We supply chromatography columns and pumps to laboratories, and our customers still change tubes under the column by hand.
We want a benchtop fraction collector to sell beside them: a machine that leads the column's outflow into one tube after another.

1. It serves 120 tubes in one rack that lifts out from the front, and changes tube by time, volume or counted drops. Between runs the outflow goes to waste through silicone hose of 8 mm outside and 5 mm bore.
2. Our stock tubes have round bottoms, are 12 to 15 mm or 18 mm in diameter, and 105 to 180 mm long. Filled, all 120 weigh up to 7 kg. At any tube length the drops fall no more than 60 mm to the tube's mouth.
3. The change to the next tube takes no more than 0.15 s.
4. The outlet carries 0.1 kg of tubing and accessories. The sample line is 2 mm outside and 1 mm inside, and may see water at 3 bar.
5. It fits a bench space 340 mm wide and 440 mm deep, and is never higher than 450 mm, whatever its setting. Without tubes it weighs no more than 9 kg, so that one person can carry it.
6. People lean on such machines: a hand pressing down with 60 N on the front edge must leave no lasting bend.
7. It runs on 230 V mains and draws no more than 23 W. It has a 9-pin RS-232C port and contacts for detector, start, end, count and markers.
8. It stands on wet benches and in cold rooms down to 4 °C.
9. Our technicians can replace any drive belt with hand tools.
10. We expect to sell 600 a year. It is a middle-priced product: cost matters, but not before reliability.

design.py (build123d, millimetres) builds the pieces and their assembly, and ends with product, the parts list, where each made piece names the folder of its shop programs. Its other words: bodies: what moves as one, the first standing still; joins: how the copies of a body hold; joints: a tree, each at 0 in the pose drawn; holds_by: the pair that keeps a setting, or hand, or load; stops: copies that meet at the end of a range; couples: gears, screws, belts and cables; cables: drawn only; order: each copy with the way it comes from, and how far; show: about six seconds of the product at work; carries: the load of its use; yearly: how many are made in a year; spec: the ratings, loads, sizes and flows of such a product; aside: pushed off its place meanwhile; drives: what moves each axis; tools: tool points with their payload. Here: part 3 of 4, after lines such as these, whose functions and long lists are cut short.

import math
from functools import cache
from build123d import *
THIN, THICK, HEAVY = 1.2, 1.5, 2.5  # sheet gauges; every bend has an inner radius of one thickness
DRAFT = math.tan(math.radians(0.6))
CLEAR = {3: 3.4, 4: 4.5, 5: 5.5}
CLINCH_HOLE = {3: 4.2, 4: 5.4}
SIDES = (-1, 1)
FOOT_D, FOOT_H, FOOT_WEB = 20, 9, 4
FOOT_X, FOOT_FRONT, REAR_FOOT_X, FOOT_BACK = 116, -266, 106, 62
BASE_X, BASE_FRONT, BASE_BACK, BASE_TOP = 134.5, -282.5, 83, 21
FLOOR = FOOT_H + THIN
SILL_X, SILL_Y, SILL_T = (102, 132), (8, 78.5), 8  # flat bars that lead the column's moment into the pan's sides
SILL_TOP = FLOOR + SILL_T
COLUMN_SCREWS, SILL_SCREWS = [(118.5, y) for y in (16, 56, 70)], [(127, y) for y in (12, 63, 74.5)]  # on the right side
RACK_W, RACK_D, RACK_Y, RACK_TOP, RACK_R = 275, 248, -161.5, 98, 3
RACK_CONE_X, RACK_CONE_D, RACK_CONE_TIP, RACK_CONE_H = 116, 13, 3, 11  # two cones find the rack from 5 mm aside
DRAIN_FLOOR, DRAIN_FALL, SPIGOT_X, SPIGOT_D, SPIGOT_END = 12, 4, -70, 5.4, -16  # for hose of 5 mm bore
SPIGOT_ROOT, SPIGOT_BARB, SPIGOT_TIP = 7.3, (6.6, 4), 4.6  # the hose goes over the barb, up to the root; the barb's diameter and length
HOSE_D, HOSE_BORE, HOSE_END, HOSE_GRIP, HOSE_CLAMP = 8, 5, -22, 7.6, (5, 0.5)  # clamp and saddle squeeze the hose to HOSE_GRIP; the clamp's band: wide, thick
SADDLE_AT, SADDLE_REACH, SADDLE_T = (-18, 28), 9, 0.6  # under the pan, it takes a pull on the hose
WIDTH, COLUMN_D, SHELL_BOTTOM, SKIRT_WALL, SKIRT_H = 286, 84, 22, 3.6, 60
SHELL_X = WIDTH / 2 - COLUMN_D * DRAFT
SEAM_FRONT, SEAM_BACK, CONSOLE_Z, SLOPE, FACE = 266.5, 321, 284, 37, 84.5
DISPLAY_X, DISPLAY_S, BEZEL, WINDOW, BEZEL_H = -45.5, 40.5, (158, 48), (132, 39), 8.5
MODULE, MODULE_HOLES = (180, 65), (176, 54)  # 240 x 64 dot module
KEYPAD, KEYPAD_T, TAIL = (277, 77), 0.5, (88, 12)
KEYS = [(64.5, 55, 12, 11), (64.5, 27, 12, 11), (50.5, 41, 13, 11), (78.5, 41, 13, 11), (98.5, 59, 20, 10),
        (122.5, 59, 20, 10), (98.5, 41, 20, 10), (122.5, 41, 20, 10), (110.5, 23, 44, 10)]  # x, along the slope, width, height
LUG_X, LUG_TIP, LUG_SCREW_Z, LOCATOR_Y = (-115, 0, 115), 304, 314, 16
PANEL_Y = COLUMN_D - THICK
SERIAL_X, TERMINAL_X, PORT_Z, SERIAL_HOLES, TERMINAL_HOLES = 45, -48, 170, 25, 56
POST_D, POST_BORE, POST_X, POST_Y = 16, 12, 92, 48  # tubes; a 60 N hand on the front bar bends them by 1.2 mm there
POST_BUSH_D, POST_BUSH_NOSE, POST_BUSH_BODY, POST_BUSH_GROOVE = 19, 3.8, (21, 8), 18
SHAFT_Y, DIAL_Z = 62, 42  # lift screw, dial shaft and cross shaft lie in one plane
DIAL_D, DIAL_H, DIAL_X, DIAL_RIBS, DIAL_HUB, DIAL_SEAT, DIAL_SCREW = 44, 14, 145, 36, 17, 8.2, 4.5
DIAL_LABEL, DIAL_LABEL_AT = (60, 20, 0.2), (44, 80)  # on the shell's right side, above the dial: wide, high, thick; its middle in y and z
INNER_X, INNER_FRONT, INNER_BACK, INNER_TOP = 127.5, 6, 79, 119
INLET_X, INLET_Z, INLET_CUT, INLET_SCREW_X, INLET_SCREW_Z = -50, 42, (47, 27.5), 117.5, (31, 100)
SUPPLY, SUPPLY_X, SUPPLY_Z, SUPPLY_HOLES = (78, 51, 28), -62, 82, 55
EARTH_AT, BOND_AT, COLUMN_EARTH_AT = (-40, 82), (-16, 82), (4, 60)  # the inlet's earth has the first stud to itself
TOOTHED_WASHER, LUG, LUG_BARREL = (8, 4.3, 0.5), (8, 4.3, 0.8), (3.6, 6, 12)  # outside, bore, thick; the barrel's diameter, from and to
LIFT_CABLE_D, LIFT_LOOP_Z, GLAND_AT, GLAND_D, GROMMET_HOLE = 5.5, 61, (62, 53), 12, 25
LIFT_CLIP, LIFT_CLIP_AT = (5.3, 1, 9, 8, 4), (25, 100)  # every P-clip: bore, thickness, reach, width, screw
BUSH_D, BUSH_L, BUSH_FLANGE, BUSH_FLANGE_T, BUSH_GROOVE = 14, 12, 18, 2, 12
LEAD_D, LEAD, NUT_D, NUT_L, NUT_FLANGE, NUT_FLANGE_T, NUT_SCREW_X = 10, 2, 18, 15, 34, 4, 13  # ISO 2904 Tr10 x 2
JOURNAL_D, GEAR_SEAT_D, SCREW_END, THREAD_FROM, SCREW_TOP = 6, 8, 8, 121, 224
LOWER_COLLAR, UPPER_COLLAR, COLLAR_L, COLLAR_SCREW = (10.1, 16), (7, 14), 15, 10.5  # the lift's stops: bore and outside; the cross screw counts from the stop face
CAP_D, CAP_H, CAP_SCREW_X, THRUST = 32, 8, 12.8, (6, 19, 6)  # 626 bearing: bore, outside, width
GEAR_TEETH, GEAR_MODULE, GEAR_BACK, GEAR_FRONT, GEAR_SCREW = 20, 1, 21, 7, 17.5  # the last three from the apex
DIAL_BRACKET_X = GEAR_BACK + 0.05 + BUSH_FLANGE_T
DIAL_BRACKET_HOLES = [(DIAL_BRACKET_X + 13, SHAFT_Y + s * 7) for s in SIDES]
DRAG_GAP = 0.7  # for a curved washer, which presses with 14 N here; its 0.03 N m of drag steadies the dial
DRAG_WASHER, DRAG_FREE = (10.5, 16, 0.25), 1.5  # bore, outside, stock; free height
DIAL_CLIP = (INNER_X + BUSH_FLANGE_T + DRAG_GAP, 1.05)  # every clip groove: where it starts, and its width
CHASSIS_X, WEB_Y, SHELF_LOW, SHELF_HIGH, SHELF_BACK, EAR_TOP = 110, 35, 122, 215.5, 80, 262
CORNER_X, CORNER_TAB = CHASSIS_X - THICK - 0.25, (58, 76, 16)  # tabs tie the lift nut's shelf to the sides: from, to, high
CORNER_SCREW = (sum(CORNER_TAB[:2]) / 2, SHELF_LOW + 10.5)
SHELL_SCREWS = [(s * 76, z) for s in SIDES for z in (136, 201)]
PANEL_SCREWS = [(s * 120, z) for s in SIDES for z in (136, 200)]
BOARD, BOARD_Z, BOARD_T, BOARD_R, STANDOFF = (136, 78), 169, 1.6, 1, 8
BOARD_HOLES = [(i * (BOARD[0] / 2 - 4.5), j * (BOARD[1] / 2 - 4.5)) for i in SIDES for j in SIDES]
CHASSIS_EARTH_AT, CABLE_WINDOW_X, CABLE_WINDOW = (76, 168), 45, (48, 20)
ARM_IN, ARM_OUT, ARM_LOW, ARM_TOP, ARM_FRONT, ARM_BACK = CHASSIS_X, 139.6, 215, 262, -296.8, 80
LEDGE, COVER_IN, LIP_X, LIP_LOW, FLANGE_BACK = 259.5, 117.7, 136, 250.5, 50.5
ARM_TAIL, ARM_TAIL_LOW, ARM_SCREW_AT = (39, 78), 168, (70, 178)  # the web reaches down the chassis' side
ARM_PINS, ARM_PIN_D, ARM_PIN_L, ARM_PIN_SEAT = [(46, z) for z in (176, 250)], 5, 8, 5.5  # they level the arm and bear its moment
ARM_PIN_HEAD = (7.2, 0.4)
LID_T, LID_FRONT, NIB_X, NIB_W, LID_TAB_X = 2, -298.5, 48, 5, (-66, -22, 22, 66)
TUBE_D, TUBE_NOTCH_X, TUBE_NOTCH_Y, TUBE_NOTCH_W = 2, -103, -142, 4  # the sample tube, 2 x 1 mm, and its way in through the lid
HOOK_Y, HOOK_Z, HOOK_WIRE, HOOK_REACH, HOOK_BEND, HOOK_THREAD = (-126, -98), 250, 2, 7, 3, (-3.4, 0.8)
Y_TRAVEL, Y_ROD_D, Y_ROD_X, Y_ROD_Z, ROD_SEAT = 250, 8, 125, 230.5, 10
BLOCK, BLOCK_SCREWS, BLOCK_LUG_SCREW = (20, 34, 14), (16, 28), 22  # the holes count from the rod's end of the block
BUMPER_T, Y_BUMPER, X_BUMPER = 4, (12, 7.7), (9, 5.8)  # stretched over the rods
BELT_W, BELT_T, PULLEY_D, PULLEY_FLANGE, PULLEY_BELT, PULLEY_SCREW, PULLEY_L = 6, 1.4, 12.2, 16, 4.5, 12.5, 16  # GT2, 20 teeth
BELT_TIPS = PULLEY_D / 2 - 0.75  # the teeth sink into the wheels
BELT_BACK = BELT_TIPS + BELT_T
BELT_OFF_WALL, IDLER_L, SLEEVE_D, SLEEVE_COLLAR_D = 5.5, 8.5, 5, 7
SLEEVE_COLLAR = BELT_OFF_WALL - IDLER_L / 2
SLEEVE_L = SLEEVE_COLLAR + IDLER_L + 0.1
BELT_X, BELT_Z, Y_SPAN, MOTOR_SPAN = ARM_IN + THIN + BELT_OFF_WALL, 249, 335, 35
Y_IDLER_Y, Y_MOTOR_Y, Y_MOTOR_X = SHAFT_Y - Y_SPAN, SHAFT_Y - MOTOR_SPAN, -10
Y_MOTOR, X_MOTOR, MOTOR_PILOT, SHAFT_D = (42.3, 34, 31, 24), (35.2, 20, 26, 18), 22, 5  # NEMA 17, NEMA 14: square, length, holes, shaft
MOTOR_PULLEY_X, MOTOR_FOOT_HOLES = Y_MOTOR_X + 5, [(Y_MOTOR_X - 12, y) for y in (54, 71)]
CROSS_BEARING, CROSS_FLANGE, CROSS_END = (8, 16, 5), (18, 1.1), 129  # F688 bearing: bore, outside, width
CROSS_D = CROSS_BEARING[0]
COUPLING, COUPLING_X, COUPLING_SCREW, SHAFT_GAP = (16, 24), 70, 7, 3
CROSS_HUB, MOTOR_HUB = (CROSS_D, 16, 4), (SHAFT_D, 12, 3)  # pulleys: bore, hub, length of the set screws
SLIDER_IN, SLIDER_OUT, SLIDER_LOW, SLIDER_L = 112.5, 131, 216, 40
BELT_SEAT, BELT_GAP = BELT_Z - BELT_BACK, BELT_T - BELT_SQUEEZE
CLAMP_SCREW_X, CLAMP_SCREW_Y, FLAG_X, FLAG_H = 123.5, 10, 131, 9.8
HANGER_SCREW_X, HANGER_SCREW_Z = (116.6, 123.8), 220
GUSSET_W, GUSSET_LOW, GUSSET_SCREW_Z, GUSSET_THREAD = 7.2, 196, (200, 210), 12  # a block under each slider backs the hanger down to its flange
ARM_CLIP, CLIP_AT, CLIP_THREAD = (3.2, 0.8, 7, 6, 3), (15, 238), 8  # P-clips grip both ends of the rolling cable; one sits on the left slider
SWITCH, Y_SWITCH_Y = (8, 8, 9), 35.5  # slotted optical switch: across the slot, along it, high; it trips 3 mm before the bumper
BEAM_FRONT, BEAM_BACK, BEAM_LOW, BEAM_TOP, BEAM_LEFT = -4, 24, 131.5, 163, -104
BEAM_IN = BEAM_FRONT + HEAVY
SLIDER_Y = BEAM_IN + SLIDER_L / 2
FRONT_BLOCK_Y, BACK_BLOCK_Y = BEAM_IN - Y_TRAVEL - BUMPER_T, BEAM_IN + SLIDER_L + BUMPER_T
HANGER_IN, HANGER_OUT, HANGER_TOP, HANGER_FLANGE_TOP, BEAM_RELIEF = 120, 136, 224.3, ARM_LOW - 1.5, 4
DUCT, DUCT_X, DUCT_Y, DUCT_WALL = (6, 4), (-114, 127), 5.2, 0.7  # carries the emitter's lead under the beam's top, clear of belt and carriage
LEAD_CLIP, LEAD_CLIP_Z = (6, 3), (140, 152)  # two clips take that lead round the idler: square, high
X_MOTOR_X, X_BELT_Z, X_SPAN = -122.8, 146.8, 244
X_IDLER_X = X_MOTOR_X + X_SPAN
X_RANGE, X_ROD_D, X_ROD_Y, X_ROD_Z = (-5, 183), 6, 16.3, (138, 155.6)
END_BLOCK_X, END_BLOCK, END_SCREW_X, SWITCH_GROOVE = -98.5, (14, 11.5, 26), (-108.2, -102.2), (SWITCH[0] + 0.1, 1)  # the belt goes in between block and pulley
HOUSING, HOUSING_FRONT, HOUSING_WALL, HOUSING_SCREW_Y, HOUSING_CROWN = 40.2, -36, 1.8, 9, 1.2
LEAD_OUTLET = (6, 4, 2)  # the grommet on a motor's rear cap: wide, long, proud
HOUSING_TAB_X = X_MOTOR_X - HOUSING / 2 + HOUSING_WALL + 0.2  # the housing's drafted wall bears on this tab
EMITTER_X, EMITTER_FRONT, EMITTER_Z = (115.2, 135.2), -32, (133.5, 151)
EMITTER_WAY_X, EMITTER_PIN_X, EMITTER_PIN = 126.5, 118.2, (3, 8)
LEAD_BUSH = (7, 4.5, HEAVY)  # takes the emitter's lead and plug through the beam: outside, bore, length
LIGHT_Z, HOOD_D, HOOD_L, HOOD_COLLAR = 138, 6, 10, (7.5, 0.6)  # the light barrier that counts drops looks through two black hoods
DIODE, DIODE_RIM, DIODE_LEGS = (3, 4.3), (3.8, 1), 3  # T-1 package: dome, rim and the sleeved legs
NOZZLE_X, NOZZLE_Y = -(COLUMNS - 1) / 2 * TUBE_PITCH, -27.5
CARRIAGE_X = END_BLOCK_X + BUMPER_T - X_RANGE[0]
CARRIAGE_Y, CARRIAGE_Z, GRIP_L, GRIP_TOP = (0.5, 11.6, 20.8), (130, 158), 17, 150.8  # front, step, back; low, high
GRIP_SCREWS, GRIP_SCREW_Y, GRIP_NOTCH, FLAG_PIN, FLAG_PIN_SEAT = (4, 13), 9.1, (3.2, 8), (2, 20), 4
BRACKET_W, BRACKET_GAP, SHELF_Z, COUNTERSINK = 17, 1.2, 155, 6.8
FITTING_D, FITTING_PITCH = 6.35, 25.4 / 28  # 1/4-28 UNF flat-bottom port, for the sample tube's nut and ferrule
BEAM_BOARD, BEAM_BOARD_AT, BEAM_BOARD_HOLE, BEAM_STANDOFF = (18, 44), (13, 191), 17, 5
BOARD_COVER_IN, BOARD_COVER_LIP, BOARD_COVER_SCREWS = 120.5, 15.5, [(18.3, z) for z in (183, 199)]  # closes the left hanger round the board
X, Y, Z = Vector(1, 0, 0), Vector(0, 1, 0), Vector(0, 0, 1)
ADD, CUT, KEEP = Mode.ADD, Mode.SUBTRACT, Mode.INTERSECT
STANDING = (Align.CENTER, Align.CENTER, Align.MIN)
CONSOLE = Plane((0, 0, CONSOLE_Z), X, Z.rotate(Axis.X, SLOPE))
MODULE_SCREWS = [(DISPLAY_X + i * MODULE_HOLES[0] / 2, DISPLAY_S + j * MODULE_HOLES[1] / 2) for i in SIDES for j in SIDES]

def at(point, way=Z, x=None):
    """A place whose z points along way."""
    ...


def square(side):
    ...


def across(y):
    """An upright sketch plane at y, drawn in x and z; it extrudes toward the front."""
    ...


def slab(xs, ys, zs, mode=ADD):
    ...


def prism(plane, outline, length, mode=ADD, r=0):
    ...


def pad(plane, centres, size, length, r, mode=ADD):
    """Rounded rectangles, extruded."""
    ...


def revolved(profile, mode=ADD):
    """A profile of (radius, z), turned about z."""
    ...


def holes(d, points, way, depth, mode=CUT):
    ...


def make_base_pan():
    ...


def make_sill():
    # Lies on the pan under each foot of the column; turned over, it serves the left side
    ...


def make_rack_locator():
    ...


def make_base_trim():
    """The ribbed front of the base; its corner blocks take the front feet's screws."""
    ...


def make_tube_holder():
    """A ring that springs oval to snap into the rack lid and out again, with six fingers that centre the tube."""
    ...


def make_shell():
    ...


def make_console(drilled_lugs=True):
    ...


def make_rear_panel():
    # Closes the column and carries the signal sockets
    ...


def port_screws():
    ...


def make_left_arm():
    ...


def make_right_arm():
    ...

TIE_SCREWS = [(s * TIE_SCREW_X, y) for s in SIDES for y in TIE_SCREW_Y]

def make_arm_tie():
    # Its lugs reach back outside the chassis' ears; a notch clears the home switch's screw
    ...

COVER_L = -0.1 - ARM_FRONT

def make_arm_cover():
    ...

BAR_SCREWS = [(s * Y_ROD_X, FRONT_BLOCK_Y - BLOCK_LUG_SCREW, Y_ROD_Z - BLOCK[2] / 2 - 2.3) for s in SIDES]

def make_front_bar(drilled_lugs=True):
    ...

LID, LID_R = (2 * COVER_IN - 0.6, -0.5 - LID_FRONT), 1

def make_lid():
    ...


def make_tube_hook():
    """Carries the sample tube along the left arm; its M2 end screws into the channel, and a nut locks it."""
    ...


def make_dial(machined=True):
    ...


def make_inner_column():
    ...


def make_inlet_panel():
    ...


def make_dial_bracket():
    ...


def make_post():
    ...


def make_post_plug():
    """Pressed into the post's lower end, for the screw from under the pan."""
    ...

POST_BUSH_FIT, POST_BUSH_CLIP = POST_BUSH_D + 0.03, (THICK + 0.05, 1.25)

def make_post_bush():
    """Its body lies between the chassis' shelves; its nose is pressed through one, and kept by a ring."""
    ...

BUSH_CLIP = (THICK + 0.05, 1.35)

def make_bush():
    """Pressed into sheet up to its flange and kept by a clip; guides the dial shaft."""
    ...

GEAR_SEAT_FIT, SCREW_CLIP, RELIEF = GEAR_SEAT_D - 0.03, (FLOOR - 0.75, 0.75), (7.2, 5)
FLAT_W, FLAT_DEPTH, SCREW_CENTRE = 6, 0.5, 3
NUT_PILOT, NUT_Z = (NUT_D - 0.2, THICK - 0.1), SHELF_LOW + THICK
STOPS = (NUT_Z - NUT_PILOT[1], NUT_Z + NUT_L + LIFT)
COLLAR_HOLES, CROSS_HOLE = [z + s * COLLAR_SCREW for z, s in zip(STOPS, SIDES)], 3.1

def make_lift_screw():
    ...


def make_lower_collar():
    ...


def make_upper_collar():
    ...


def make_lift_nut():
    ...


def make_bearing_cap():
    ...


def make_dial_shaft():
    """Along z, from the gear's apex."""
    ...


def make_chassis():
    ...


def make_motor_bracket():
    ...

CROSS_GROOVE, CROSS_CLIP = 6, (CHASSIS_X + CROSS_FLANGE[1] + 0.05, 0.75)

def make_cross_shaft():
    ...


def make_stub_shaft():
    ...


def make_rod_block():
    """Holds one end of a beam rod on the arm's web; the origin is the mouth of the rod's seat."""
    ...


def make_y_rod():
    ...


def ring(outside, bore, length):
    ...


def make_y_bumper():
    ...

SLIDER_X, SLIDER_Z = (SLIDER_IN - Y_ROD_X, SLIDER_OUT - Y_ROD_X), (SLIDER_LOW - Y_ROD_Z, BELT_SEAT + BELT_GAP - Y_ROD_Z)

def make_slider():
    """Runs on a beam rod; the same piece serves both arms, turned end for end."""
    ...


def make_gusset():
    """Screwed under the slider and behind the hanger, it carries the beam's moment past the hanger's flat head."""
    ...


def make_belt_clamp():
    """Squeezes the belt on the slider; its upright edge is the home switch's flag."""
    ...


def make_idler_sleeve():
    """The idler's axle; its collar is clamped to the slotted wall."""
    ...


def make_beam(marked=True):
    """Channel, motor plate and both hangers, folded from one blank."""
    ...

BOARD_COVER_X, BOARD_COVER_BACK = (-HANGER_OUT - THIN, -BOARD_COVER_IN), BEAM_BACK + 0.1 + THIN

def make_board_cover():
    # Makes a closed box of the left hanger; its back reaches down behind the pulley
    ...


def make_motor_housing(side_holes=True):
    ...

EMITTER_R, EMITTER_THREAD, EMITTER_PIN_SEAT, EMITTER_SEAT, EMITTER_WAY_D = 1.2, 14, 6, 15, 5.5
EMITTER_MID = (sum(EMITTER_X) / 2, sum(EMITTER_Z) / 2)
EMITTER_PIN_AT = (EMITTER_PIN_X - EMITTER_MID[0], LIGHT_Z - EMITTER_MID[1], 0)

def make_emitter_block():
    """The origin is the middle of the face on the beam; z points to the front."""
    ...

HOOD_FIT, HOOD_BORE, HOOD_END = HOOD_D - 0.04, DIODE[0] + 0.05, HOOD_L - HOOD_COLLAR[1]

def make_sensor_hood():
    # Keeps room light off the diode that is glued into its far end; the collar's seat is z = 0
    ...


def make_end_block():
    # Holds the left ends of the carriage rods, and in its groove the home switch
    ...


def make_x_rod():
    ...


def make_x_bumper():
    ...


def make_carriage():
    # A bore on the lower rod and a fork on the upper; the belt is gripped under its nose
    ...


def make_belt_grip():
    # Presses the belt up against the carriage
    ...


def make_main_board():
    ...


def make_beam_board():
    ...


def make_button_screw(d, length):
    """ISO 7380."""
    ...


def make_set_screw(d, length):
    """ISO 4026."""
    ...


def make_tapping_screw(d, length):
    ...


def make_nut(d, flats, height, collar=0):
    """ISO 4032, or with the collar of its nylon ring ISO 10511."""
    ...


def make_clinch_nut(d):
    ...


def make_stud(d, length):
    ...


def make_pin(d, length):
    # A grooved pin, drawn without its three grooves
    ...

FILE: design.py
@cache
def make_clip(bore, outside, t):
    """DIN 6799; it opens toward +x."""
    with BuildPart() as clip:
        with BuildSketch():
            Circle(outside / 2)
            Circle(bore / 2, mode=CUT)
            Polygon((0, 0.42 * bore), (0.3 * bore, 0.42 * bore), (outside / 2, 0.55 * bore), (outside / 2, -0.55 * bore), (0.3 * bore, -0.42 * bore), (0, -0.42 * bore), align=None, mode=CUT)
        extrude(amount=t)
    return clip.part


def make_circlip(bore, t):
    """DIN 471; its eyes lie toward +x."""
    eyes = [(bore / 2 + 2, s * 2.6) for s in SIDES]
    with BuildPart() as clip:
        with BuildSketch():
            with Locations((-0.5, 0)):
                Circle(bore / 2 + 2)
            with Locations(*eyes):
                Circle(2)
                Circle(1, mode=CUT)
            Circle(bore / 2, mode=CUT)
            Rectangle(bore, 1.6, align=(Align.MIN, Align.CENTER), mode=CUT)
        extrude(amount=t)
    return clip.part


def make_curved_washer(height):
    """Its edges stand on z = 0, and its crown runs along y."""
    bore, outside, t = DRAG_WASHER
    with BuildPart() as washer:
        with BuildSketch(across(outside)):
            with BuildLine():
                arcs = [ThreePointArc((-outside / 2 - 0.1, z), (0, z + height - t), (outside / 2 + 0.1, z)) for z in (0, t)]
                for end in (0, 1):
                    Line(arcs[0] @ end, arcs[1] @ end)
            make_face()
        extrude(amount=2 * outside)
        holes(outside, [(0, 0, -1)], Z, height + 2, KEEP)
        Hole(bore / 2)
    return washer.part


def make_pilot_pin():
    # Clinches into the sheet from z = 0; its head is drawn on the sheet and without its knurl
    (head, rim), seat, r = ARM_PIN_HEAD, ARM_PIN_SEAT / 2 + 0.04, ARM_PIN_D / 2 - 0.02
    with BuildPart() as pin:
        revolved([(0, -rim), (head / 2, -rim), (head / 2, 0), (seat, 0), (seat, THICK), (r, THICK), (r, ARM_PIN_L - 1), (r - 0.6, ARM_PIN_L), (0, ARM_PIN_L)])
    return pin.part


def clip_loop(sizes):
    """Where the cable lies in a P-clip."""
    bore, t, reach, *_ = sizes
    return Vector(reach, 0, bore / 2 + t)


def make_cable_clip(sizes):
    """A P-clip that lies on z = 0; its screw is at the origin, and the cable runs along y."""
    bore, t, reach, width, screw = sizes
    start = clip_loop(sizes) - Y * width / 2
    with BuildPart() as clip:
        slab((-screw - 0.5, reach), (-width / 2, width / 2), (0, 2 * t))
        holes(bore + 2 * t, [start], Y, width, ADD)
        holes(bore, [start], Y, width)
        holes(screw + 0.2, [(0, 0, 0)], Z, 2 * t)
    return clip.part


def make_lug():
    """A ring terminal that lies on z = 0; its barrel points along x."""
    (outside, bore, t), (d, start, end) = LUG, LUG_BARREL
    with BuildPart() as lug:
        Cylinder(outside / 2, t, align=STANDING)
        slab((0, start + 1), (-d / 2 + 0.3, d / 2 - 0.3), (0, t))
        holes(d, [(start, 0, d / 2 + 0.1)], X, end - start, ADD)
        holes(2, [(start, 0, d / 2 + 0.1)], X, end - start)
        holes(bore, [(0, 0, 0)], Z, t)
    return lug.part


def make_toothed_washer():
    # DIN 6798 A, pressed flat; the twist of its teeth is left off
    with BuildPart() as washer:
        add(ring(*TOOTHED_WASHER))
        with PolarLocations(TOOTHED_WASHER[0] / 2, 10):
            Box(1.6, 0.5, 2, mode=CUT)
    return washer.part


def make_gland():
    """Its M12 x 1.5 thread points to -z."""
    r = GLAND_D / 2
    with BuildPart() as gland:
        revolved([(0, -8), (r, -8), (r, 5.5), (8.35, 5.5), (8.35, 16.5), (r, 22), (0, 22)])
        add(make_nut(GLAND_D - 1, 15, 3.5))
        Hole(LIFT_CABLE_D / 2)
    return gland.part


def make_hose_end():
    """The waste hose's end, stretched over the drain's spigot; it runs on as a cable."""
    bore, barb, wall = HOSE_BORE / 2, SPIGOT_END + SPIGOT_BARB[1], (HOSE_D - HOSE_BORE) / 2
    inside = [(SPIGOT_D / 2 - 0.1, 0), (SPIGOT_D / 2 - 0.1, barb + 0.5), (SPIGOT_BARB[0] / 2 - 0.1, barb), (bore, SPIGOT_END + 1.2), (bore, HOSE_END)]
    with BuildPart() as hose:
        revolved(inside + [(r + wall, z) for r, z in inside[::-1]])
    return hose.part


def make_hose_clamp():
    """An ear clamp, closed; its ear points along x."""
    (width, t), r = HOSE_CLAMP, HOSE_GRIP / 2
    with BuildPart() as clamp:
        with BuildSketch():
            Circle(r + t)
            with Locations((r + 1.4, 0)):
                RectangleRounded(2.6, 4, 0.9)
                RectangleRounded(2.6 - 2 * t, 4 - 2 * t, 0.9 - t, mode=CUT)
            Circle(r, mode=CUT)
        extrude(amount=width)
    return clamp.part


def make_saddle():
    """Its feet lie on z = 0, and the hose runs along y."""
    t, r, width = SADDLE_T, HOSE_D / 2, 8
    with BuildPart() as saddle:
        with BuildSketch(across(width / 2)):
            SlotOverall(2 * (HOSE_GRIP + t), 2 * (r + t), rotation=90)
            Rectangle(2 * SADDLE_REACH + width, 2 * t)
            SlotOverall(2 * HOSE_GRIP, 2 * r, rotation=90, mode=CUT)
        extrude(amount=width)
        split(bisect_by=Plane.XY)
        holes(CLEAR[3], [(s * SADDLE_REACH, 0, 0) for s in SIDES], Z, t)
    return saddle.part


def make_duct():
    """Sticks on z = 0 and runs along x; the lead is pressed in through a slit in its side."""
    (wide, high), t, length = DUCT, DUCT_WALL, DUCT_X[1] - DUCT_X[0]
    with BuildPart() as duct:
        slab((0, length), (-wide / 2, wide / 2), (0, high))
        slab((0, length), (t - wide / 2, wide / 2 - t), (t, high - t), CUT)
        slab((0, length), (-wide / 2, 0), (t, t + 0.6), CUT)
    return duct.part


def make_lead_clip():
    """Sticks on z = 0, and the lead runs along y."""
    side, high = LEAD_CLIP
    with BuildPart() as clip:
        Box(side, side, 0.9, align=STANDING)
        Box(side / 2, side, high, align=STANDING)
        holes(1.1, [(0, -side / 2, high / 2)], Y, side)
        slab((-0.3, 0.3), (-side / 2, side / 2), (high / 2, high), CUT)
    return clip.part


FERRULE_CONE, FITTING_THREAD, FITTING_TOP = [(2.2, 1), (1.2, 3.6)], (1.2, 7), 11  # from the ferrule's face


def make_ferrule():
    with BuildPart() as ferrule:
        revolved([(TUBE_D / 2, 0), (2.6, 0), (2.6, FERRULE_CONE[0][1]), *FERRULE_CONE, (TUBE_D / 2, FERRULE_CONE[1][1])])
    return ferrule.part

def make_tube_nut():
    # Its cone closes the ferrule on the tube; the knurl is left off
    (low, high), r, bore, (foot, tip) = FITTING_THREAD, FITTING_D / 2, FERRULE_CONE[1][0], FERRULE_CONE
    mouth = foot[0] + (tip[0] - foot[0]) * (low - foot[1]) / (tip[1] - foot[1])
    with BuildPart() as nut:
        revolved([tip, (mouth, low), (r - 0.4, low), (r, low + 0.4), (r, high), (4, high), (4, FITTING_TOP - 0.4), (3.6, FITTING_TOP), (bore + 0.8, FITTING_TOP), (bore, FITTING_TOP - 1.4)])
    return nut.part


CROSS_RACES = (10.6, 13.6)


def make_flanged_ring():
    (_, outside, width), (rim, lip), shield, race = CROSS_BEARING, CROSS_FLANGE, CROSS_RACES[0] / 2 + 0.03, CROSS_RACES[1] / 2
    with BuildPart() as outer:
        revolved([(race, 0), (rim / 2, 0), (rim / 2, lip), (outside / 2, lip), (outside / 2, width), (race, width),
                  (race, width - 0.5), (shield, width - 0.5), (shield, 0.5), (race, 0.5)])
    return outer.part


def make_foot():
    with BuildPart() as foot:
        revolved([(2.2, 0), (FOOT_D / 2, 0), (FOOT_D / 2 - 1, 1 - FOOT_H), (FOOT_D / 2 - 2, -FOOT_H), (4.5, -FOOT_H), (4.5, -FOOT_WEB), (2.2, -FOOT_WEB)])
    return foot.part


def make_grommet(hole):
    r = hole / 2
    with BuildPart() as grommet:
        revolved([(r - 1.2, -THICK - 1.2), (r + 2, -THICK - 1.2), (r + 2, -THICK), (r, -THICK), (r, 0), (r + 2, 0), (r + 2, 1.2), (r - 1.2, 1.2)])
    return grommet.part


def make_mitre_gear():
    """The apex is the origin, and the hub lies along +z; the set screw comes from +x."""
    m, r = GEAR_MODULE, GEAR_MODULE * GEAR_TEETH / 2
    heel, up = Vector(r, 0, r), Vector(1, 0, -1).normalized()
    toe = GEAR_FRONT / (r + 1.25 * m * -up.Z)
    flank = [(-1.5, 0.98), (-1.0, 0.96), (-0.5, 0.87), (0, 0.72), (0.5, 0.53), (1, 0.29)]  # height off the pitch cone, half thickness
    section = [heel + up * h * m + Y * w * m for h, w in flank] + [heel + up * h * m - Y * w * m for h, w in flank[::-1]]
    root, inner = heel - up * 1.25 * m, 0.72
    with BuildPart() as gear:
        revolved([(GEAR_SEAT_D / 2, GEAR_FRONT), (root.X * toe - 1.2, GEAR_FRONT), (root.X * inner - 0.5, root.Z * inner + 0.2), (root.X * inner, root.Z * inner), (root.X, root.Z),
                  (8, root.Z + root.X - 8), (8, GEAR_BACK), (GEAR_SEAT_D / 2, GEAR_BACK)])
        tooth = loft([Face(Wire.make_polygon([point * k for point in section])) for k in (inner + 0.02, 0.98)], ruled=True, mode=Mode.PRIVATE)
        add([tooth.rotate(Axis.Z, 360 * (k + 0.25) / GEAR_TEETH) for k in range(GEAR_TEETH)])
        holes(4, [(0, 0, GEAR_SCREW)], X, 9)
    return gear.part


def make_pulley(bore, hub):
    """Its set screws come from +x and +y."""
    with BuildPart() as pulley:
        Cylinder(PULLEY_D / 2, 8, align=STANDING)
        with PolarLocations(PULLEY_D / 2 - 0.15, 20):
            Cylinder(0.58, 8, align=STANDING, mode=CUT)
        holes(PULLEY_FLANGE, [(0, 0, 0), (0, 0, 8)], Z, 1, ADD)
        holes(hub, [(0, 0, 9)], Z, PULLEY_L - 9, ADD)
        holes(bore, [(0, 0, 0)], Z, PULLEY_L)
        for way in (X, Y):
            holes(3, [(0, 0, PULLEY_SCREW)], way, hub)
    return pulley.part


IDLER_HUB = 7.2


def make_idler():
    """The toothed wheel with its bearings' outer rings."""
    with BuildPart() as idler:
        Cylinder(PULLEY_D / 2, IDLER_L, align=STANDING)
        with PolarLocations(PULLEY_D / 2 - 0.15, 20):
            Cylinder(0.58, IDLER_L, align=STANDING, mode=CUT)
        holes(PULLEY_FLANGE, [(0, 0, 0), (0, 0, IDLER_L - 0.9)], Z, 0.9, ADD)
        holes(IDLER_HUB + 0.06, [(0, 0, 0)], Z, IDLER_L)
    return idler.part


def make_coupling():
    with BuildPart() as coupling:
        Cylinder(COUPLING[0] / 2, COUPLING[1])
        Hole(CROSS_D / 2)
        for way in (X, Y):
            holes(3, [(0, 0, s * COUPLING_SCREW) for s in SIDES], way, COUPLING[0])
    return coupling.part


def make_belt(span):
    # Runs round wheels at the origin and at span along x; its teeth are drawn as a band out to their tips
    with BuildPart() as belt:
        with BuildSketch():
            with Locations((span / 2, 0)):
                SlotCenterToCenter(span, 2 * BELT_BACK)
                SlotCenterToCenter(span, 2 * BELT_TIPS, mode=CUT)
            with Locations((0, 0), (span, 0)):
                Circle(PULLEY_D / 2, mode=CUT)
        extrude(amount=BELT_W / 2, both=True)
    return belt.part


def make_stepper(sizes):
    """Its leads come out toward +x."""
    side, length, apart, _ = sizes
    wide, long, proud = LEAD_OUTLET
    with BuildPart() as motor:
        with BuildSketch():
            Rectangle(side, side)
            chamfer(vertices(), 4)
        extrude(amount=-length)
        Cylinder(MOTOR_PILOT / 2, 2, align=STANDING)
        slab((side / 2, side / 2 + proud), (-wide / 2, wide / 2), (1 - length, 1 - length + long))
        holes(SHAFT_D + 0.06, [(0, 0, 2)], -Z, length)
        holes(3, [(x, y, 0) for x, y in square(apart)], -Z, 5.5)
    return motor.part


def make_rotor(sizes):
    _, length, _, reach = sizes
    with BuildPart() as rotor:
        revolved([(0, 2.1 - length), (SHAFT_D / 2, 2.1 - length), (SHAFT_D / 2, reach - 0.3), (SHAFT_D / 2 - 0.3, reach), (0, reach)])
        slab((SHAFT_D / 2 - FLAT_DEPTH, 5), (-5, 5), (reach - 12, reach), CUT)
    return rotor.part


def make_switch():
    """It stands on z = 0, and its slot runs along y."""
    with BuildPart() as switch:
        Box(*SWITCH, align=STANDING)
        slab((-1.5, 1.5), (-5, 5), (4, SWITCH[2]), CUT)
        holes(3, [(0, 0, 0)], Z, 3.6)
    return switch.part


def make_diode():
    """Emitter or receiver of the light barrier; the face of its rim is z = 0, and it looks toward -z."""
    (d, dome), (rim, thick) = DIODE, DIODE_RIM
    with BuildPart() as diode:
        with Locations((0, 0, d / 2 - dome)):
            Sphere(d / 2)
        revolved([(0, d / 2 - dome), (d / 2, d / 2 - dome), (d / 2, 0), (rim / 2, 0), (rim / 2, thick), (0, thick)])
        holes(1, [(s * 1.27, 0, thick) for s in SIDES], Z, DIODE_LEGS, ADD)
    return diode.part


def make_display():
    """Steel bezel, board and driver chips; the bezel's face is z = 0."""
    with BuildPart() as display:
        pad(Plane.XY, [(0, 0)], BEZEL, -BEZEL_H, 0.5)
        pad(Plane.XY, [(0, 0)], WINDOW, -4, 0.5, CUT)
        pad(Plane.XY.offset(-BEZEL_H), [(0, 0)], MODULE, -BOARD_T, 0.5)
        pad(Plane.XY.offset(-BEZEL_H - BOARD_T), [(x, 0) for x in (-50, -15, 20)], (22, 16), -2.5, 0.5)
        pad(Plane.XY.offset(-BEZEL_H - BOARD_T), [(72, 0)], (8, 30), -6, 0.5)  # ribbon socket
        holes(3, [(x - DISPLAY_X, s - DISPLAY_S, -BEZEL_H) for x, s in MODULE_SCREWS], -Z, BOARD_T)
    return display.part


def make_display_glass():
    with BuildPart() as glass:
        pad(Plane.XY.offset(-4), [(0, 0)], WINDOW, 2.5, 0.5)
    return glass.part


def make_keypad():
    with BuildPart() as keypad:
        pad(Plane.XY, [(0, FACE / 2)], KEYPAD, -KEYPAD_T, 1)
        pad(Plane.XY, [(DISPLAY_X, DISPLAY_S)], (BEZEL[0] - 1, BEZEL[1] - 1), -KEYPAD_T, 0.5, CUT)
        for x, s, width, height in KEYS:
            pad(Plane.XY, [(x, s)], (width, height), 0.6, 1.5)
    return keypad.part


def make_dial_label():
    """Says to park the beam before lowering the head; it sticks on z = 0."""
    with BuildPart() as label:
        pad(Plane.XY, [(0, 0)], DIAL_LABEL[:2], DIAL_LABEL[2], 2)
    return label.part


SUPPLY_TERMINALS = {name: (SUPPLY[0] / 2 - 7, (k - 2) * 8, 15) for k, name in enumerate(("L", "N", "earth", "minus", "plus"))}


def make_supply():
    """It stands on z = 0; five screw terminals lie on the step at +x."""
    with BuildPart() as supply:
        Box(*SUPPLY, align=STANDING)
        slab((SUPPLY[0] / 2 - 14, SUPPLY[0]), (-30, 30), (13, 30), CUT)
        holes(5.5, [(x, y, 13) for x, y, _ in SUPPLY_TERMINALS.values()], Z, 2, ADD)
        holes(3, [(s * SUPPLY_HOLES / 2, 0, 0) for s in SIDES], Z, 5.5)
    return supply.part


INLET_TABS = {"L": (-16, 6, -26), "N": (-16, -6, -26), "earth": (10, 6, -26)}


def make_inlet():
    """IEC 60320 C14 with fuse drawer and rocker; the panel's outer face is z = 0."""
    with BuildPart() as inlet:
        pad(Plane.XY, [(0, 0)], (INLET_CUT[0] + 3, INLET_CUT[1] + 3), 2, 1.5)
        pad(Plane.XY, [(0, 0)], (INLET_CUT[0] - 0.2, INLET_CUT[1] - 0.2), -20, 1)
        prism(Plane.XY.offset(2), [(5, -12), (16, -12), (21, -7), (21, 7), (16, 12), (5, 12)], -16, CUT)
        for x, y in ((11, -7), (11, 7), (15, 0)):
            slab((x - 2, x + 2), (y - 1, y + 1), (-14, -2))
        pad(Plane.XY.offset(2), [(-16, 0)], (11, 18), 1.8, 1)
        pad(Plane.XY.offset(2), [(-3, 0)], (9, 22), 0.6, 0.5)
        for x, y, z in INLET_TABS.values():
            slab((x - 2.4, x + 2.4), (y - 0.4, y + 0.4), (z, -20))
        for s in SIDES:  # snap barbs
            y = s * (INLET_CUT[1] / 2 - 0.1)
            prism(Plane.YZ.offset(-5), [(y, -THIN), (y + s * 0.6, -THIN), (y, -THIN - 5)], 10)
    return inlet.part


def make_port(mouth, apart, proud):
    """A panel socket with two tapped ears; the panel's inner face is z = 0."""
    with BuildPart() as port:
        pad(Plane.XY, [(0, 0)], (apart + 6, 12.5), -4, 1)
        pad(Plane.XY.offset(-4), [(0, 0)], (apart - 7, 10), -7, 1)
        pad(Plane.XY, [(0, 0)], mouth, proud, 2)
        pad(Plane.XY.offset(proud), [(0, 0)], (mouth[0] - 1.6, mouth[1] - 1.6), -proud, 1.2, CUT)
        holes(3, [(s * apart / 2, 0, 0) for s in SIDES], -Z, 4)
    return port.part


# ---------------------------------------------------------------- places that repeat
MAIN_BOARD = Plane((0, WEB_Y + STANDOFF, BOARD_Z), -X, Y)
SMALL_BOARD = Plane((BEAM_STANDOFF - HANGER_OUT, *BEAM_BOARD_AT), Y, X)
SUPPLY_PLANE = Plane((SUPPLY_X, INNER_FRONT + THICK, SUPPLY_Z), X, Y)
INLET_PLANE = Plane((INLET_X, INNER_BACK + THIN, INLET_Z), X, Y)
APEX = (0, SHAFT_Y, DIAL_Z)
BUSHES = [((DIAL_BRACKET_X, SHAFT_Y, DIAL_Z), X, -Z), ((INNER_X, SHAFT_Y, DIAL_Z), -X, Y)]  # flange's seat, axis, way the clip opens
POST_BUSHES = [at((s * POST_X, POST_Y, z), way, Y) for z, way in ((SHELF_LOW + THICK, -Z), (SHELF_HIGH - THICK, Z)) for s in SIDES]
PULLEYS = [((s * (BELT_X - PULLEY_BELT), SHAFT_Y, BELT_Z), s * X, Z) for s in SIDES]
PULLEYS += [((MOTOR_PULLEY_X, y, BELT_Z), X, Z) for y in (SHAFT_Y, Y_MOTOR_Y)]
PULLEYS += [((X_MOTOR_X, BEAM_IN + BELT_OFF_WALL - PULLEY_BELT, X_BELT_Z), Y, Z)]  # origin, axis, side of the flat
IDLERS = [((s * (ARM_IN + THIN), Y_IDLER_Y, BELT_Z), s * X) for s in SIDES] + [((X_IDLER_X, BEAM_IN, X_BELT_Z), Y)]
SLIDERS = [at((s * Y_ROD_X, SLIDER_Y, Y_ROD_Z), Z, s * X) for s in SIDES]
NOZZLE = Pos(NOZZLE_X, NOZZLE_Y, SHELF_Z)
CARRIAGE = Pos(CARRIAGE_X, 0, CARRIAGE_Z[0])
EMITTER_PLACE = at((EMITTER_MID[0], BEAM_FRONT, EMITTER_MID[1]), -Y, X)
HOUSING_X = HOUSING / 2 - DRAFT * (BEAM_BACK - NOZZLE_Y)
HOODS = [at((EMITTER_X[0], NOZZLE_Y, LIGHT_Z), X), at((X_MOTOR_X + HOUSING_X + 0.04, NOZZLE_Y, LIGHT_Z), -X)]
X_SWITCH_Y = BEAM_BACK - HEAVY - END_BLOCK[1] + SWITCH_GROOVE[1]
CLIPS = [at((-Y_ROD_X, BACK_BLOCK_Y + BLOCK_LUG_SCREW, Y_ROD_Z - BLOCK[2] / 2), -Z, -X), at((-SLIDER_OUT, SLIDER_Y - CLIP_AT[0], CLIP_AT[1]), -X, Z)]
LIFT_CLIP_PLACE = at((LIFT_CLIP_AT[0], INNER_FRONT + THICK, LIFT_CLIP_AT[1]), Y)
COLLARS = [at((0, SHAFT_Y, z), s * Z, Y) for z, s in zip(STOPS, SIDES)]
# Each earth stud: its head, its way, its sheet, and where its lugs point. The studs are the inlet's own, the chassis', the column's and the panel's.
EARTHS = [(Vector(x, y, z), way, t, leads) for (x, z), y, way, t, leads in (
    (EARTH_AT, INNER_BACK + THIN, -Y, THIN, [-Z]), (CHASSIS_EARTH_AT, WEB_Y, Y, THICK, [-Z, Z]), (COLUMN_EARTH_AT, INNER_FRONT, Y, THICK, [-X, Z]), (BOND_AT, INNER_BACK + THIN, -Y, THIN, [Z, -Z]))]
LUGS = [at(head + way * (t + TOOTHED_WASHER[2] + k * LUG[2]), way, lead) for head, way, t, leads in EARTHS for k, lead in enumerate(leads)]


def put(part, points, way=Z):
    return [at(point, way) * part for point in points]


def set_screws(places, hub, along=PULLEY_SCREW):
    """Two at each place: one on the shaft's flat, one on its round."""
    bore, _, length = hub
    return [at(*place) * at(way * (r + length) + Z * along, way) * make_set_screw(3, length) for place in places for way, r in ((X, bore / 2 - FLAT_DEPTH), (Y, bore / 2))]


if __name__ == "__main__":
    m3 = lambda length: make_button_screw(3, length)
    m4 = lambda length: make_button_screw(4, length)
    clinch3, clinch4, tapping = make_clinch_nut(3), make_clinch_nut(4), make_tapping_screw(2.9, 8)
    gear, bush, block, slider, clamp = make_mitre_gear(), make_bush(), make_rod_block(), make_slider(), make_belt_clamp()
    holder, cover, y_belt, y_bumper, x_bumper = make_tube_holder(), make_arm_cover(), make_belt(Y_SPAN), make_y_bumper(), make_x_bumper()
    idler, sleeve, switch, diode, foot = make_idler(), make_idler_sleeve(), make_switch(), make_diode(), make_foot()
    sill, post_bush, circlip, pilot, hood, cable_clip = make_sill(), make_post_bush(), make_circlip(POST_BUSH_GROOVE, 1.2), make_pilot_pin(), make_sensor_hood(), make_cable_clip(ARM_CLIP)
    bearing_out, bearing_in, stud = make_flanged_ring(), ring(CROSS_RACES[0], CROSS_D, CROSS_BEARING[2]), make_stud(4, 10)
    nut4, nut3, nut2, washer = make_nut(4, 7, 3.2, 1.8), make_nut(3, 5.5, 2.4, 1.6), make_nut(2, 4, 1.6), ring(7, 3.2, 0.5)
    pulley, motor_pulley = make_pulley(*CROSS_HUB[:2]), make_pulley(*MOTOR_HUB[:2])
    hook, lug, hub, on_face = make_tube_hook(), make_lug(), ring(IDLER_HUB, SLEEVE_D, IDLER_L), Location(CONSOLE)
    toothed_washer, lead_clip = make_toothed_washer(), make_lead_clip()
    assembly = Compound(children=[
        Location() * make_base_pan(),  # Base pan-1
        Pos(0, BASE_FRONT, FOOT_H) * make_base_trim(),  # Base trim-1
        *put(foot, [(s * x, y, FOOT_H) for x, y in ((FOOT_X, FOOT_FRONT), (REAR_FOOT_X, FOOT_BACK)) for s in SIDES]),  # Foot
        *put(make_tapping_screw(3.9, 13), [(s * FOOT_X, FOOT_FRONT, FOOT_H - FOOT_WEB) for s in SIDES], -Z),  # Front foot screw
        *put(m4(12), [(s * REAR_FOOT_X, FOOT_BACK, FOOT_H - FOOT_WEB) for s in SIDES], -Z),  # Rear foot screw
        *[at((0, 0, FLOOR + SILL_T * (s < 0)), s * Z, s * X) * sill for s in SIDES],  # Sill
        *put(m4(8), [(s * x, y, FOOT_H) for s in SIDES for x, y in SILL_SCREWS], -Z),  # Sill screw
        *put(make_rack_locator(), [(s * RACK_CONE_X, RACK_Y, FLOOR) for s in SIDES]),  # Rack locator
        *put(m4(10), [(s * RACK_CONE_X, RACK_Y, FOOT_H) for s in SIDES], -Z),  # Locator screw
        Location() * make_inner_column(),  # Inner column-1
        *put(clinch4, [(s * x, y, SILL_TOP + THICK) for s in SIDES for x, y in COLUMN_SCREWS]),  # Column nut
        *put(m4(16), [(s * x, y, FOOT_H) for s in SIDES for x, y in COLUMN_SCREWS], -Z),  # Column screw
        Pos(*GLAND_AT, INNER_TOP) * make_grommet(GROMMET_HOLE),  # Grommet-1
        LIFT_CLIP_PLACE * Pos(0, 0, -THICK) * stud,  # Lift cable stud-1
        LIFT_CLIP_PLACE * make_cable_clip(LIFT_CLIP),  # Lift cable clip-1
        LIFT_CLIP_PLACE * Pos(0, 0, 2 * LIFT_CLIP[1]) * nut4,  # Lift cable nut-1
        Location(SUPPLY_PLANE) * make_supply(),  # Power supply-1
        *put(m3(6), [(SUPPLY_X + s * SUPPLY_HOLES / 2, INNER_FRONT, SUPPLY_Z) for s in SIDES], -Y),  # Supply screw
        Location() * make_inlet_panel(),  # Inlet panel-1
        Location(INLET_PLANE) * make_inlet(),  # Mains inlet-1
        *put(clinch3, [(s * INLET_SCREW_X, INNER_BACK - THICK, z) for s in SIDES for z in INLET_SCREW_Z], -Y),  # Inlet panel nut
        *put(m3(5), [(s * INLET_SCREW_X, INNER_BACK + THIN, z) for s in SIDES for z in INLET_SCREW_Z], Y),  # Inlet panel screw
        *[at(p, way) * stud for p, way, _, _ in EARTHS],  # Earth stud
        *[at(p + way * t, way) * toothed_washer for p, way, t, _ in EARTHS],  # Earth washer
        *[place * lug for place in LUGS],  # Earth lug
        *[at(p + way * (t + TOOTHED_WASHER[2] + len(leads) * LUG[2]), way) * nut4 for p, way, t, leads in EARTHS],  # Earth nut
        *put(make_post(), [(s * POST_X, POST_Y, FLOOR) for s in SIDES]),  # Post
        *put(make_post_plug(), [(s * POST_X, POST_Y, FLOOR) for s in SIDES]),  # Post plug
        *put(make_button_screw(5, 10), [(s * POST_X, POST_Y, FOOT_H) for s in SIDES], -Z),  # Post screw
        Pos(0, SHAFT_Y, 0) * make_lift_screw(),  # Lift screw-1
        COLLARS[0] * make_lower_collar(),  # Lower collar-1
        COLLARS[1] * make_upper_collar(),  # Upper collar-1
        at((0, SHAFT_Y + LOWER_COLLAR[1] / 2, COLLAR_HOLES[0]), Y) * make_set_screw(3, LOWER_COLLAR[1]),  # Lower collar screw-1
        at((0, SHAFT_Y + UPPER_COLLAR[1] / 2, COLLAR_HOLES[1]), Y) * make_set_screw(3, UPPER_COLLAR[1]),  # Upper collar screw-1
        Pos(0, SHAFT_Y, FLOOR) * make_bearing_cap(),  # Bearing cap-1
        Pos(0, SHAFT_Y, FLOOR) * ring(THRUST[1], 10.26, THRUST[2]),  # Thrust bearing outer-1
        Pos(0, SHAFT_Y, FLOOR) * ring(10.2, THRUST[0], THRUST[2]),  # Thrust bearing inner-1
        Pos(0, SHAFT_Y, SCREW_CLIP[0] + 0.05) * make_clip(5, 11, 0.7),  # Lift screw clip-1
        *put(m3(8), [(s * CAP_SCREW_X, SHAFT_Y, FOOT_H) for s in SIDES], -Z),  # Cap screw
        *[at(APEX, way, Y) * gear for way in (-Z, X)],  # Mitre gear
        *put(make_set_screw(4, 4), [Vector(APEX) + way * GEAR_SCREW + Y * (GEAR_SEAT_FIT / 2 - FLAT_DEPTH + 4) for way in (-Z, X)], Y),  # Gear set screw
        Location() * make_dial_bracket(),  # Dial bracket-1
        *put(clinch3, [(*p, FLOOR + THICK) for p in DIAL_BRACKET_HOLES]),  # Dial bracket nut
        *put(m3(5), [(*p, FOOT_H) for p in DIAL_BRACKET_HOLES], -Z),  # Dial bracket screw
        at(APEX, X, Y) * make_dial_shaft(),  # Dial shaft-1
        at((INNER_X + BUSH_FLANGE_T - 0.2, SHAFT_Y, DIAL_Z), X, Z) * make_curved_washer(DRAG_GAP + 0.2),  # Drag washer-1
        at((DIAL_CLIP[0], SHAFT_Y, DIAL_Z), X, -Z) * make_clip(8, 16, 1),  # Dial shaft clip-1
        at((DIAL_X, SHAFT_Y, DIAL_Z), X, Y) * make_dial(),  # Dial-1
        at((DIAL_X + DIAL_SCREW, SHAFT_Y + 8, DIAL_Z), Y) * make_set_screw(3, 16),  # Dial cross screw-1
        *[at(p, way) * bush for p, way, _ in BUSHES],  # Bush
        *[at(Vector(p) + way * BUSH_CLIP[0], way, opens) * make_clip(BUSH_GROOVE, 23, 1.3) for p, way, opens in BUSHES],  # Bush clip
        Location() * make_chassis(),  # Chassis-1
        *[place * post_bush for place in POST_BUSHES],  # Post bush
        *[place * Pos(0, 0, POST_BUSH_CLIP[0]) * circlip for place in POST_BUSHES],  # Post bush ring
        *[at((s * (CHASSIS_X - THICK), *point), s * X) * pilot for s in SIDES for point in ARM_PINS],  # Arm pin
        *[at((s * (CORNER_X - THICK), *CORNER_SCREW), -s * X) * clinch3 for s in SIDES],  # Corner nut
        *[at((s * CHASSIS_X, *CORNER_SCREW), s * X) * m3(6) for s in SIDES],  # Corner screw
        at((*GLAND_AT, SHELF_LOW), -Z) * make_gland(),  # Cable gland-1
        Pos(*GLAND_AT, SHELF_LOW + THICK) * make_nut(GLAND_D, 15, 3),  # Gland nut-1
        Pos(0, SHAFT_Y, NUT_Z) * make_lift_nut(),  # Lift nut-1
        *put(m3(6), [(s * NUT_SCREW_X, SHAFT_Y, SHELF_LOW) for s in SIDES], -Z),  # Lift nut screw
        *put(ring(CLINCH_HOLE[3], 3, STANDOFF), [(x, WEB_Y, BOARD_Z + z) for x, z in BOARD_HOLES], Y),  # Board standoff
        Location(MAIN_BOARD) * make_main_board(),  # Main board-1
        *put(m3(6), [(x, WEB_Y + STANDOFF + BOARD_T, BOARD_Z + z) for x, z in BOARD_HOLES], Y),  # Board screw
        Location() * make_left_arm(),  # Left arm-1
        Location() * make_right_arm(),  # Right arm-1
        *[at((s * (CHASSIS_X - THICK), *ARM_SCREW_AT), -s * X) * clinch4 for s in SIDES],  # Arm nut
        *[at((s * (ARM_IN + THIN), *ARM_SCREW_AT), s * X) * m4(6) for s in SIDES],  # Arm screw
        Pos(0, 0, LEDGE) * make_arm_tie(),  # Arm tie-1
        *put(clinch4, [(x, y, LEDGE - THIN) for x, y in TIE_SCREWS], -Z),  # Tie nut
        *put(m4(6), [(x, y, LEDGE + HEAVY) for x, y in TIE_SCREWS]),  # Tie screw
        *[at((s * Y_ROD_X, y, Y_ROD_Z), s * k * Z, s * X) * block for y, k in ((BACK_BLOCK_Y, 1), (FRONT_BLOCK_Y, -1)) for s in SIDES],  # Rod block
        *[at((s * (CHASSIS_X - THICK), BACK_BLOCK_Y + y, Y_ROD_Z), -s * X) * m4(12) for s in SIDES for y in BLOCK_SCREWS],  # Rear block screw
        *[at((s * ARM_IN, FRONT_BLOCK_Y - y, Y_ROD_Z), -s * X) * m4(10) for s in SIDES for y in BLOCK_SCREWS],  # Front block screw
        *put(make_y_rod(), [(s * Y_ROD_X, FRONT_BLOCK_Y - ROD_SEAT, Y_ROD_Z) for s in SIDES], Y),  # Y rod
        *put(y_bumper, [(s * Y_ROD_X, y, Y_ROD_Z) for y in (BACK_BLOCK_Y - BUMPER_T, FRONT_BLOCK_Y) for s in SIDES], Y),  # Y bumper
        *[at((s * (CHASSIS_X + CROSS_FLANGE[1]), SHAFT_Y, BELT_Z), -s * X) * bearing_out for s in SIDES],  # Cross bearing outer
        *[at((s * (CHASSIS_X + CROSS_FLANGE[1]), SHAFT_Y, BELT_Z), -s * X) * bearing_in for s in SIDES],  # Cross bearing inner
        at((0, SHAFT_Y, BELT_Z), X, Z) * make_cross_shaft(),  # Cross shaft-1
        at((0, SHAFT_Y, BELT_Z), X, Z) * make_stub_shaft(),  # Stub shaft-1
        at((COUPLING_X, SHAFT_Y, BELT_Z), X, Z) * make_coupling(),  # Coupling-1
        *set_screws([((COUPLING_X + s * COUPLING_SCREW, SHAFT_Y, BELT_Z), X, Z) for s in SIDES], CROSS_HUB, 0),  # Coupling set screw
        *[at((s * CROSS_CLIP[0], SHAFT_Y, BELT_Z), s * X, -Z) * make_clip(CROSS_GROOVE, 12, 0.7) for s in SIDES],  # Cross shaft clip
        Location() * make_motor_bracket(),  # Motor bracket-1
        *put(clinch3, [(*p, SHELF_HIGH - THICK) for p in MOTOR_FOOT_HOLES], -Z),  # Motor bracket nut
        *put(m3(5), [(*p, SHELF_HIGH + THICK) for p in MOTOR_FOOT_HOLES]),  # Motor bracket screw
        at((Y_MOTOR_X, Y_MOTOR_Y, BELT_Z), X, Y) * make_stepper(Y_MOTOR),  # Y motor-1
        at((Y_MOTOR_X, Y_MOTOR_Y, BELT_Z), X, Z) * make_rotor(Y_MOTOR),  # Y rotor-1
        *put(m3(6), [(Y_MOTOR_X + THICK, Y_MOTOR_Y + y, BELT_Z + z) for y, z in square(Y_MOTOR[2])], X),  # Y motor screw
        *[at(*place) * pulley for place in PULLEYS[:3]],  # Pulley
        *set_screws(PULLEYS[:3], CROSS_HUB),  # Pulley set screw
        *[at(*place) * motor_pulley for place in PULLEYS[3:]],  # Motor pulley
        *set_screws(PULLEYS[3:], MOTOR_HUB),  # Motor pulley set screw
        at((MOTOR_PULLEY_X + PULLEY_BELT, Y_MOTOR_Y, BELT_Z), X, Y) * make_belt(MOTOR_SPAN),  # Motor belt-1
        *[at((s * BELT_X, Y_IDLER_Y, BELT_Z), X, Y) * y_belt for s in SIDES],  # Y belt
        *[at(Vector(p) + way * SLEEVE_COLLAR, way) * idler for p, way in IDLERS],  # Idler
        *[at(Vector(p) + way * SLEEVE_COLLAR, way) * hub for p, way in IDLERS],  # Idler hub
        *[at(p, way) * sleeve for p, way in IDLERS],  # Idler sleeve
        *[at(Vector(p) - way * THIN, -way) * m3(20) for p, way in IDLERS[:2]],  # Y idler screw
        *[at(Vector(p) + way * SLEEVE_L, way) * washer for p, way in IDLERS],  # Idler washer
        *[at(Vector(p) + way * (SLEEVE_L + 0.5), way) * nut3 for p, way in IDLERS[:2]],  # Y idler nut
        at((FLAG_X - THICK / 2, Y_SWITCH_Y, LEDGE - THIN), -Z, X) * switch,  # Home switch-1
        Pos(FLAG_X - THICK / 2, Y_SWITCH_Y, LEDGE) * m3(4),  # Y switch screw-1
        *put(hook, [(-ARM_IN, y, HOOK_Z) for y in HOOK_Y]),  # Tube hook
        *put(nut2, [(-ARM_IN - THIN, y, HOOK_Z) for y in HOOK_Y], -X),  # Hook nut
        Location() * make_shell(),  # Shell-1
        *put(tapping, [(x, WEB_Y + THICK, z) for x, z in SHELL_SCREWS], Y),  # Shell screw
        at((SHELL_X + DRAFT * DIAL_LABEL_AT[0], *DIAL_LABEL_AT), X - Y * DRAFT, Y + X * DRAFT) * make_dial_label(),  # Dial label-1
        *[at((s * ARM_OUT, ARM_FRONT + COVER_L / 2, ARM_TOP), Z, s * X) * cover for s in SIDES],  # Arm cover
        Location() * make_front_bar(),  # Front bar-1

        *put(m3(10), BAR_SCREWS, -Z),  # Front bar screw
        Pos(0, LID_FRONT + LID[1] / 2, LEDGE) * make_lid(),  # Lid-1
        on_face * make_console(),  # Console-1
        on_face * make_keypad(),  # Keypad-1
        on_face * Pos(DISPLAY_X, DISPLAY_S, -KEYPAD_T) * make_display(),  # Display-1
        on_face * Pos(DISPLAY_X, DISPLAY_S, -KEYPAD_T) * make_display_glass(),  # Display glass-1
        *[on_face * at((x, s, -KEYPAD_T - BEZEL_H - BOARD_T), -Z) * tapping for x, s in MODULE_SCREWS],  # Display screw
        Location() * make_rear_panel(),  # Rear panel-1
        *put(clinch3, [(x, PANEL_Y - THICK, z) for x, z in PANEL_SCREWS], -Y),  # Rear panel nut
        *put(m3(5), [(x, COLUMN_D, z) for x, z in PANEL_SCREWS], Y),  # Rear panel screw
        *put(make_tapping_screw(2.9, 9.5), [(x, COLUMN_D, LUG_SCREW_Z) for x in LUG_X], Y),  # Console screw
        at((SERIAL_X, PANEL_Y, PORT_Z), Y, X) * make_port((17, 8.4), SERIAL_HOLES, 5),  # Serial port-1
        at((TERMINAL_X, PANEL_Y, PORT_Z), Y, X) * make_port((47, 8), TERMINAL_HOLES, 4),  # Signal terminal-1
        *put(m3(6), [(x, COLUMN_D, z) for x, z in port_screws()], Y),  # Port screw
        *[place * slider for place in SLIDERS],  # Slider
        *[place * Pos(0, 0, SLIDER_Z[1]) * clamp for place in SLIDERS],  # Belt clamp
        *put(m3(8), [(s * CLAMP_SCREW_X, SLIDER_Y + k * CLAMP_SCREW_Y, BELT_SEAT + BELT_GAP + THICK) for s in SIDES for k in SIDES]),  # Belt clamp screw
        *[place * cable_clip for place in CLIPS],  # Cable clip
        *[place * Pos(0, 0, 2 * ARM_CLIP[1]) * m3(8) for place in CLIPS],  # Clip screw
        Location() * make_beam(),  # Beam-1
        *put(m3(10), [(s * x, BEAM_FRONT, HANGER_SCREW_Z) for s in SIDES for x in HANGER_SCREW_X], -Y),  # Hanger screw
        *put(make_gusset(), [(s * HANGER_SCREW_X[0], BEAM_IN, GUSSET_LOW) for s in SIDES]),  # Gusset
        *put(m3(30), [(s * HANGER_SCREW_X[0], SLIDER_Y, GUSSET_LOW) for s in SIDES], -Z),  # Slider screw
        *put(m3(10), [(s * HANGER_SCREW_X[0], BEAM_FRONT, z) for s in SIDES for z in GUSSET_SCREW_Z], -Y),  # Gusset screw
        at((DUCT_X[0], DUCT_Y, BEAM_TOP - HEAVY), -Z) * make_duct(),  # Lead duct-1
        *put(lead_clip, [(HANGER_OUT - HEAVY, DUCT_Y, z) for z in LEAD_CLIP_Z], -X),  # Lead clip
        at((X_MOTOR_X, BEAM_FRONT, X_BELT_Z), Y, Z) * make_stepper(X_MOTOR),  # X motor-1
        at((X_MOTOR_X, BEAM_FRONT, X_BELT_Z), Y, Z) * make_rotor(X_MOTOR),  # X rotor-1
        *put(m3(6), [(X_MOTOR_X + x, BEAM_IN, X_BELT_Z + z) for x, z in square(X_MOTOR[2])], Y),  # X motor screw
        at((X_MOTOR_X, BEAM_IN + BELT_OFF_WALL, X_BELT_Z), Y, X) * make_belt(X_SPAN),  # X belt-1
        at((X_IDLER_X, BEAM_IN + SLEEVE_L + 0.5, X_BELT_Z), Y) * m3(25),  # X idler screw-1
        at((X_MOTOR_X, BEAM_BACK, X_BELT_Z), -Y, X) * make_motor_housing(),  # Motor housing-1
        at((HOUSING_TAB_X + HEAVY, HOUSING_SCREW_Y, X_BELT_Z), X) * clinch3,  # Housing nut-1
        at((X_MOTOR_X - HOUSING / 2 + DRAFT * (BEAM_BACK - HOUSING_SCREW_Y - 2.5), HOUSING_SCREW_Y, X_BELT_Z), -X) * m3(8),  # Housing screw-1
        EMITTER_PLACE * make_emitter_block(),  # Emitter block-1
        at((EMITTER_WAY_X, BEAM_FRONT, LIGHT_Z), Y) * ring(*LEAD_BUSH),  # Lead bush-1
        EMITTER_PLACE * Pos(EMITTER_PIN_AT) * Pos(0, 0, EMITTER_PIN_SEAT - EMITTER_PIN[1]) * make_pin(*EMITTER_PIN),  # Emitter pin-1
        *[place * hood for place in HOODS],  # Sensor hood
        HOODS[0] * Pos(0, 0, HOOD_END) * diode,  # Drop emitter-1
        HOODS[1] * Pos(0, 0, HOOD_END) * diode,  # Drop receiver-1
        Pos(END_BLOCK_X, X_ROD_Y, X_BELT_Z) * make_end_block(),  # End block-1
        at((END_SCREW_X[0], X_SWITCH_Y, X_BELT_Z), -Y, Z) * switch,  # Home switch-2
        at((END_SCREW_X[0], BEAM_BACK, X_BELT_Z), Y) * m3(16),  # X switch screw-1
        at((END_SCREW_X[1], BEAM_BACK, X_BELT_Z), Y) * m3(8),  # End block screw-1
        *put(make_x_rod(), [(HANGER_OUT - HEAVY, X_ROD_Y, z) for z in X_ROD_Z], -X),  # X rod
        *put(m3(6), [(HANGER_OUT, X_ROD_Y, z) for z in X_ROD_Z], X),  # X rod screw
        *put(x_bumper, [(x, X_ROD_Y, X_ROD_Z[0]) for x in (END_BLOCK_X, HANGER_OUT - HEAVY - BUMPER_T)], X),  # X bumper
        *put(ring(CLINCH_HOLE[3], 3, BEAM_STANDOFF), [(-HANGER_OUT, BEAM_BOARD_AT[0], BEAM_BOARD_AT[1] + s * BEAM_BOARD_HOLE) for s in SIDES], X),  # Beam board standoff
        Location(SMALL_BOARD) * make_beam_board(),  # Beam board-1
        *[Location(SMALL_BOARD) * Pos(0, s * BEAM_BOARD_HOLE, BOARD_T) * m3(5) for s in SIDES],  # Beam board screw
        Location() * make_board_cover(),  # Board cover-1
        *put(clinch3, [(HEAVY - HANGER_OUT, *point) for point in BOARD_COVER_SCREWS], X),  # Board cover nut
        *put(m3(5), [(BOARD_COVER_X[0], *point) for point in BOARD_COVER_SCREWS], -X),  # Board cover screw
        CARRIAGE * make_carriage(),  # Carriage-1
        CARRIAGE * make_belt_grip(),  # Belt grip-1
        at((CARRIAGE_X + FLAG_PIN_SEAT, BEAM_IN + BELT_OFF_WALL, X_BELT_Z), -X) * make_pin(*FLAG_PIN),  # Flag pin-1
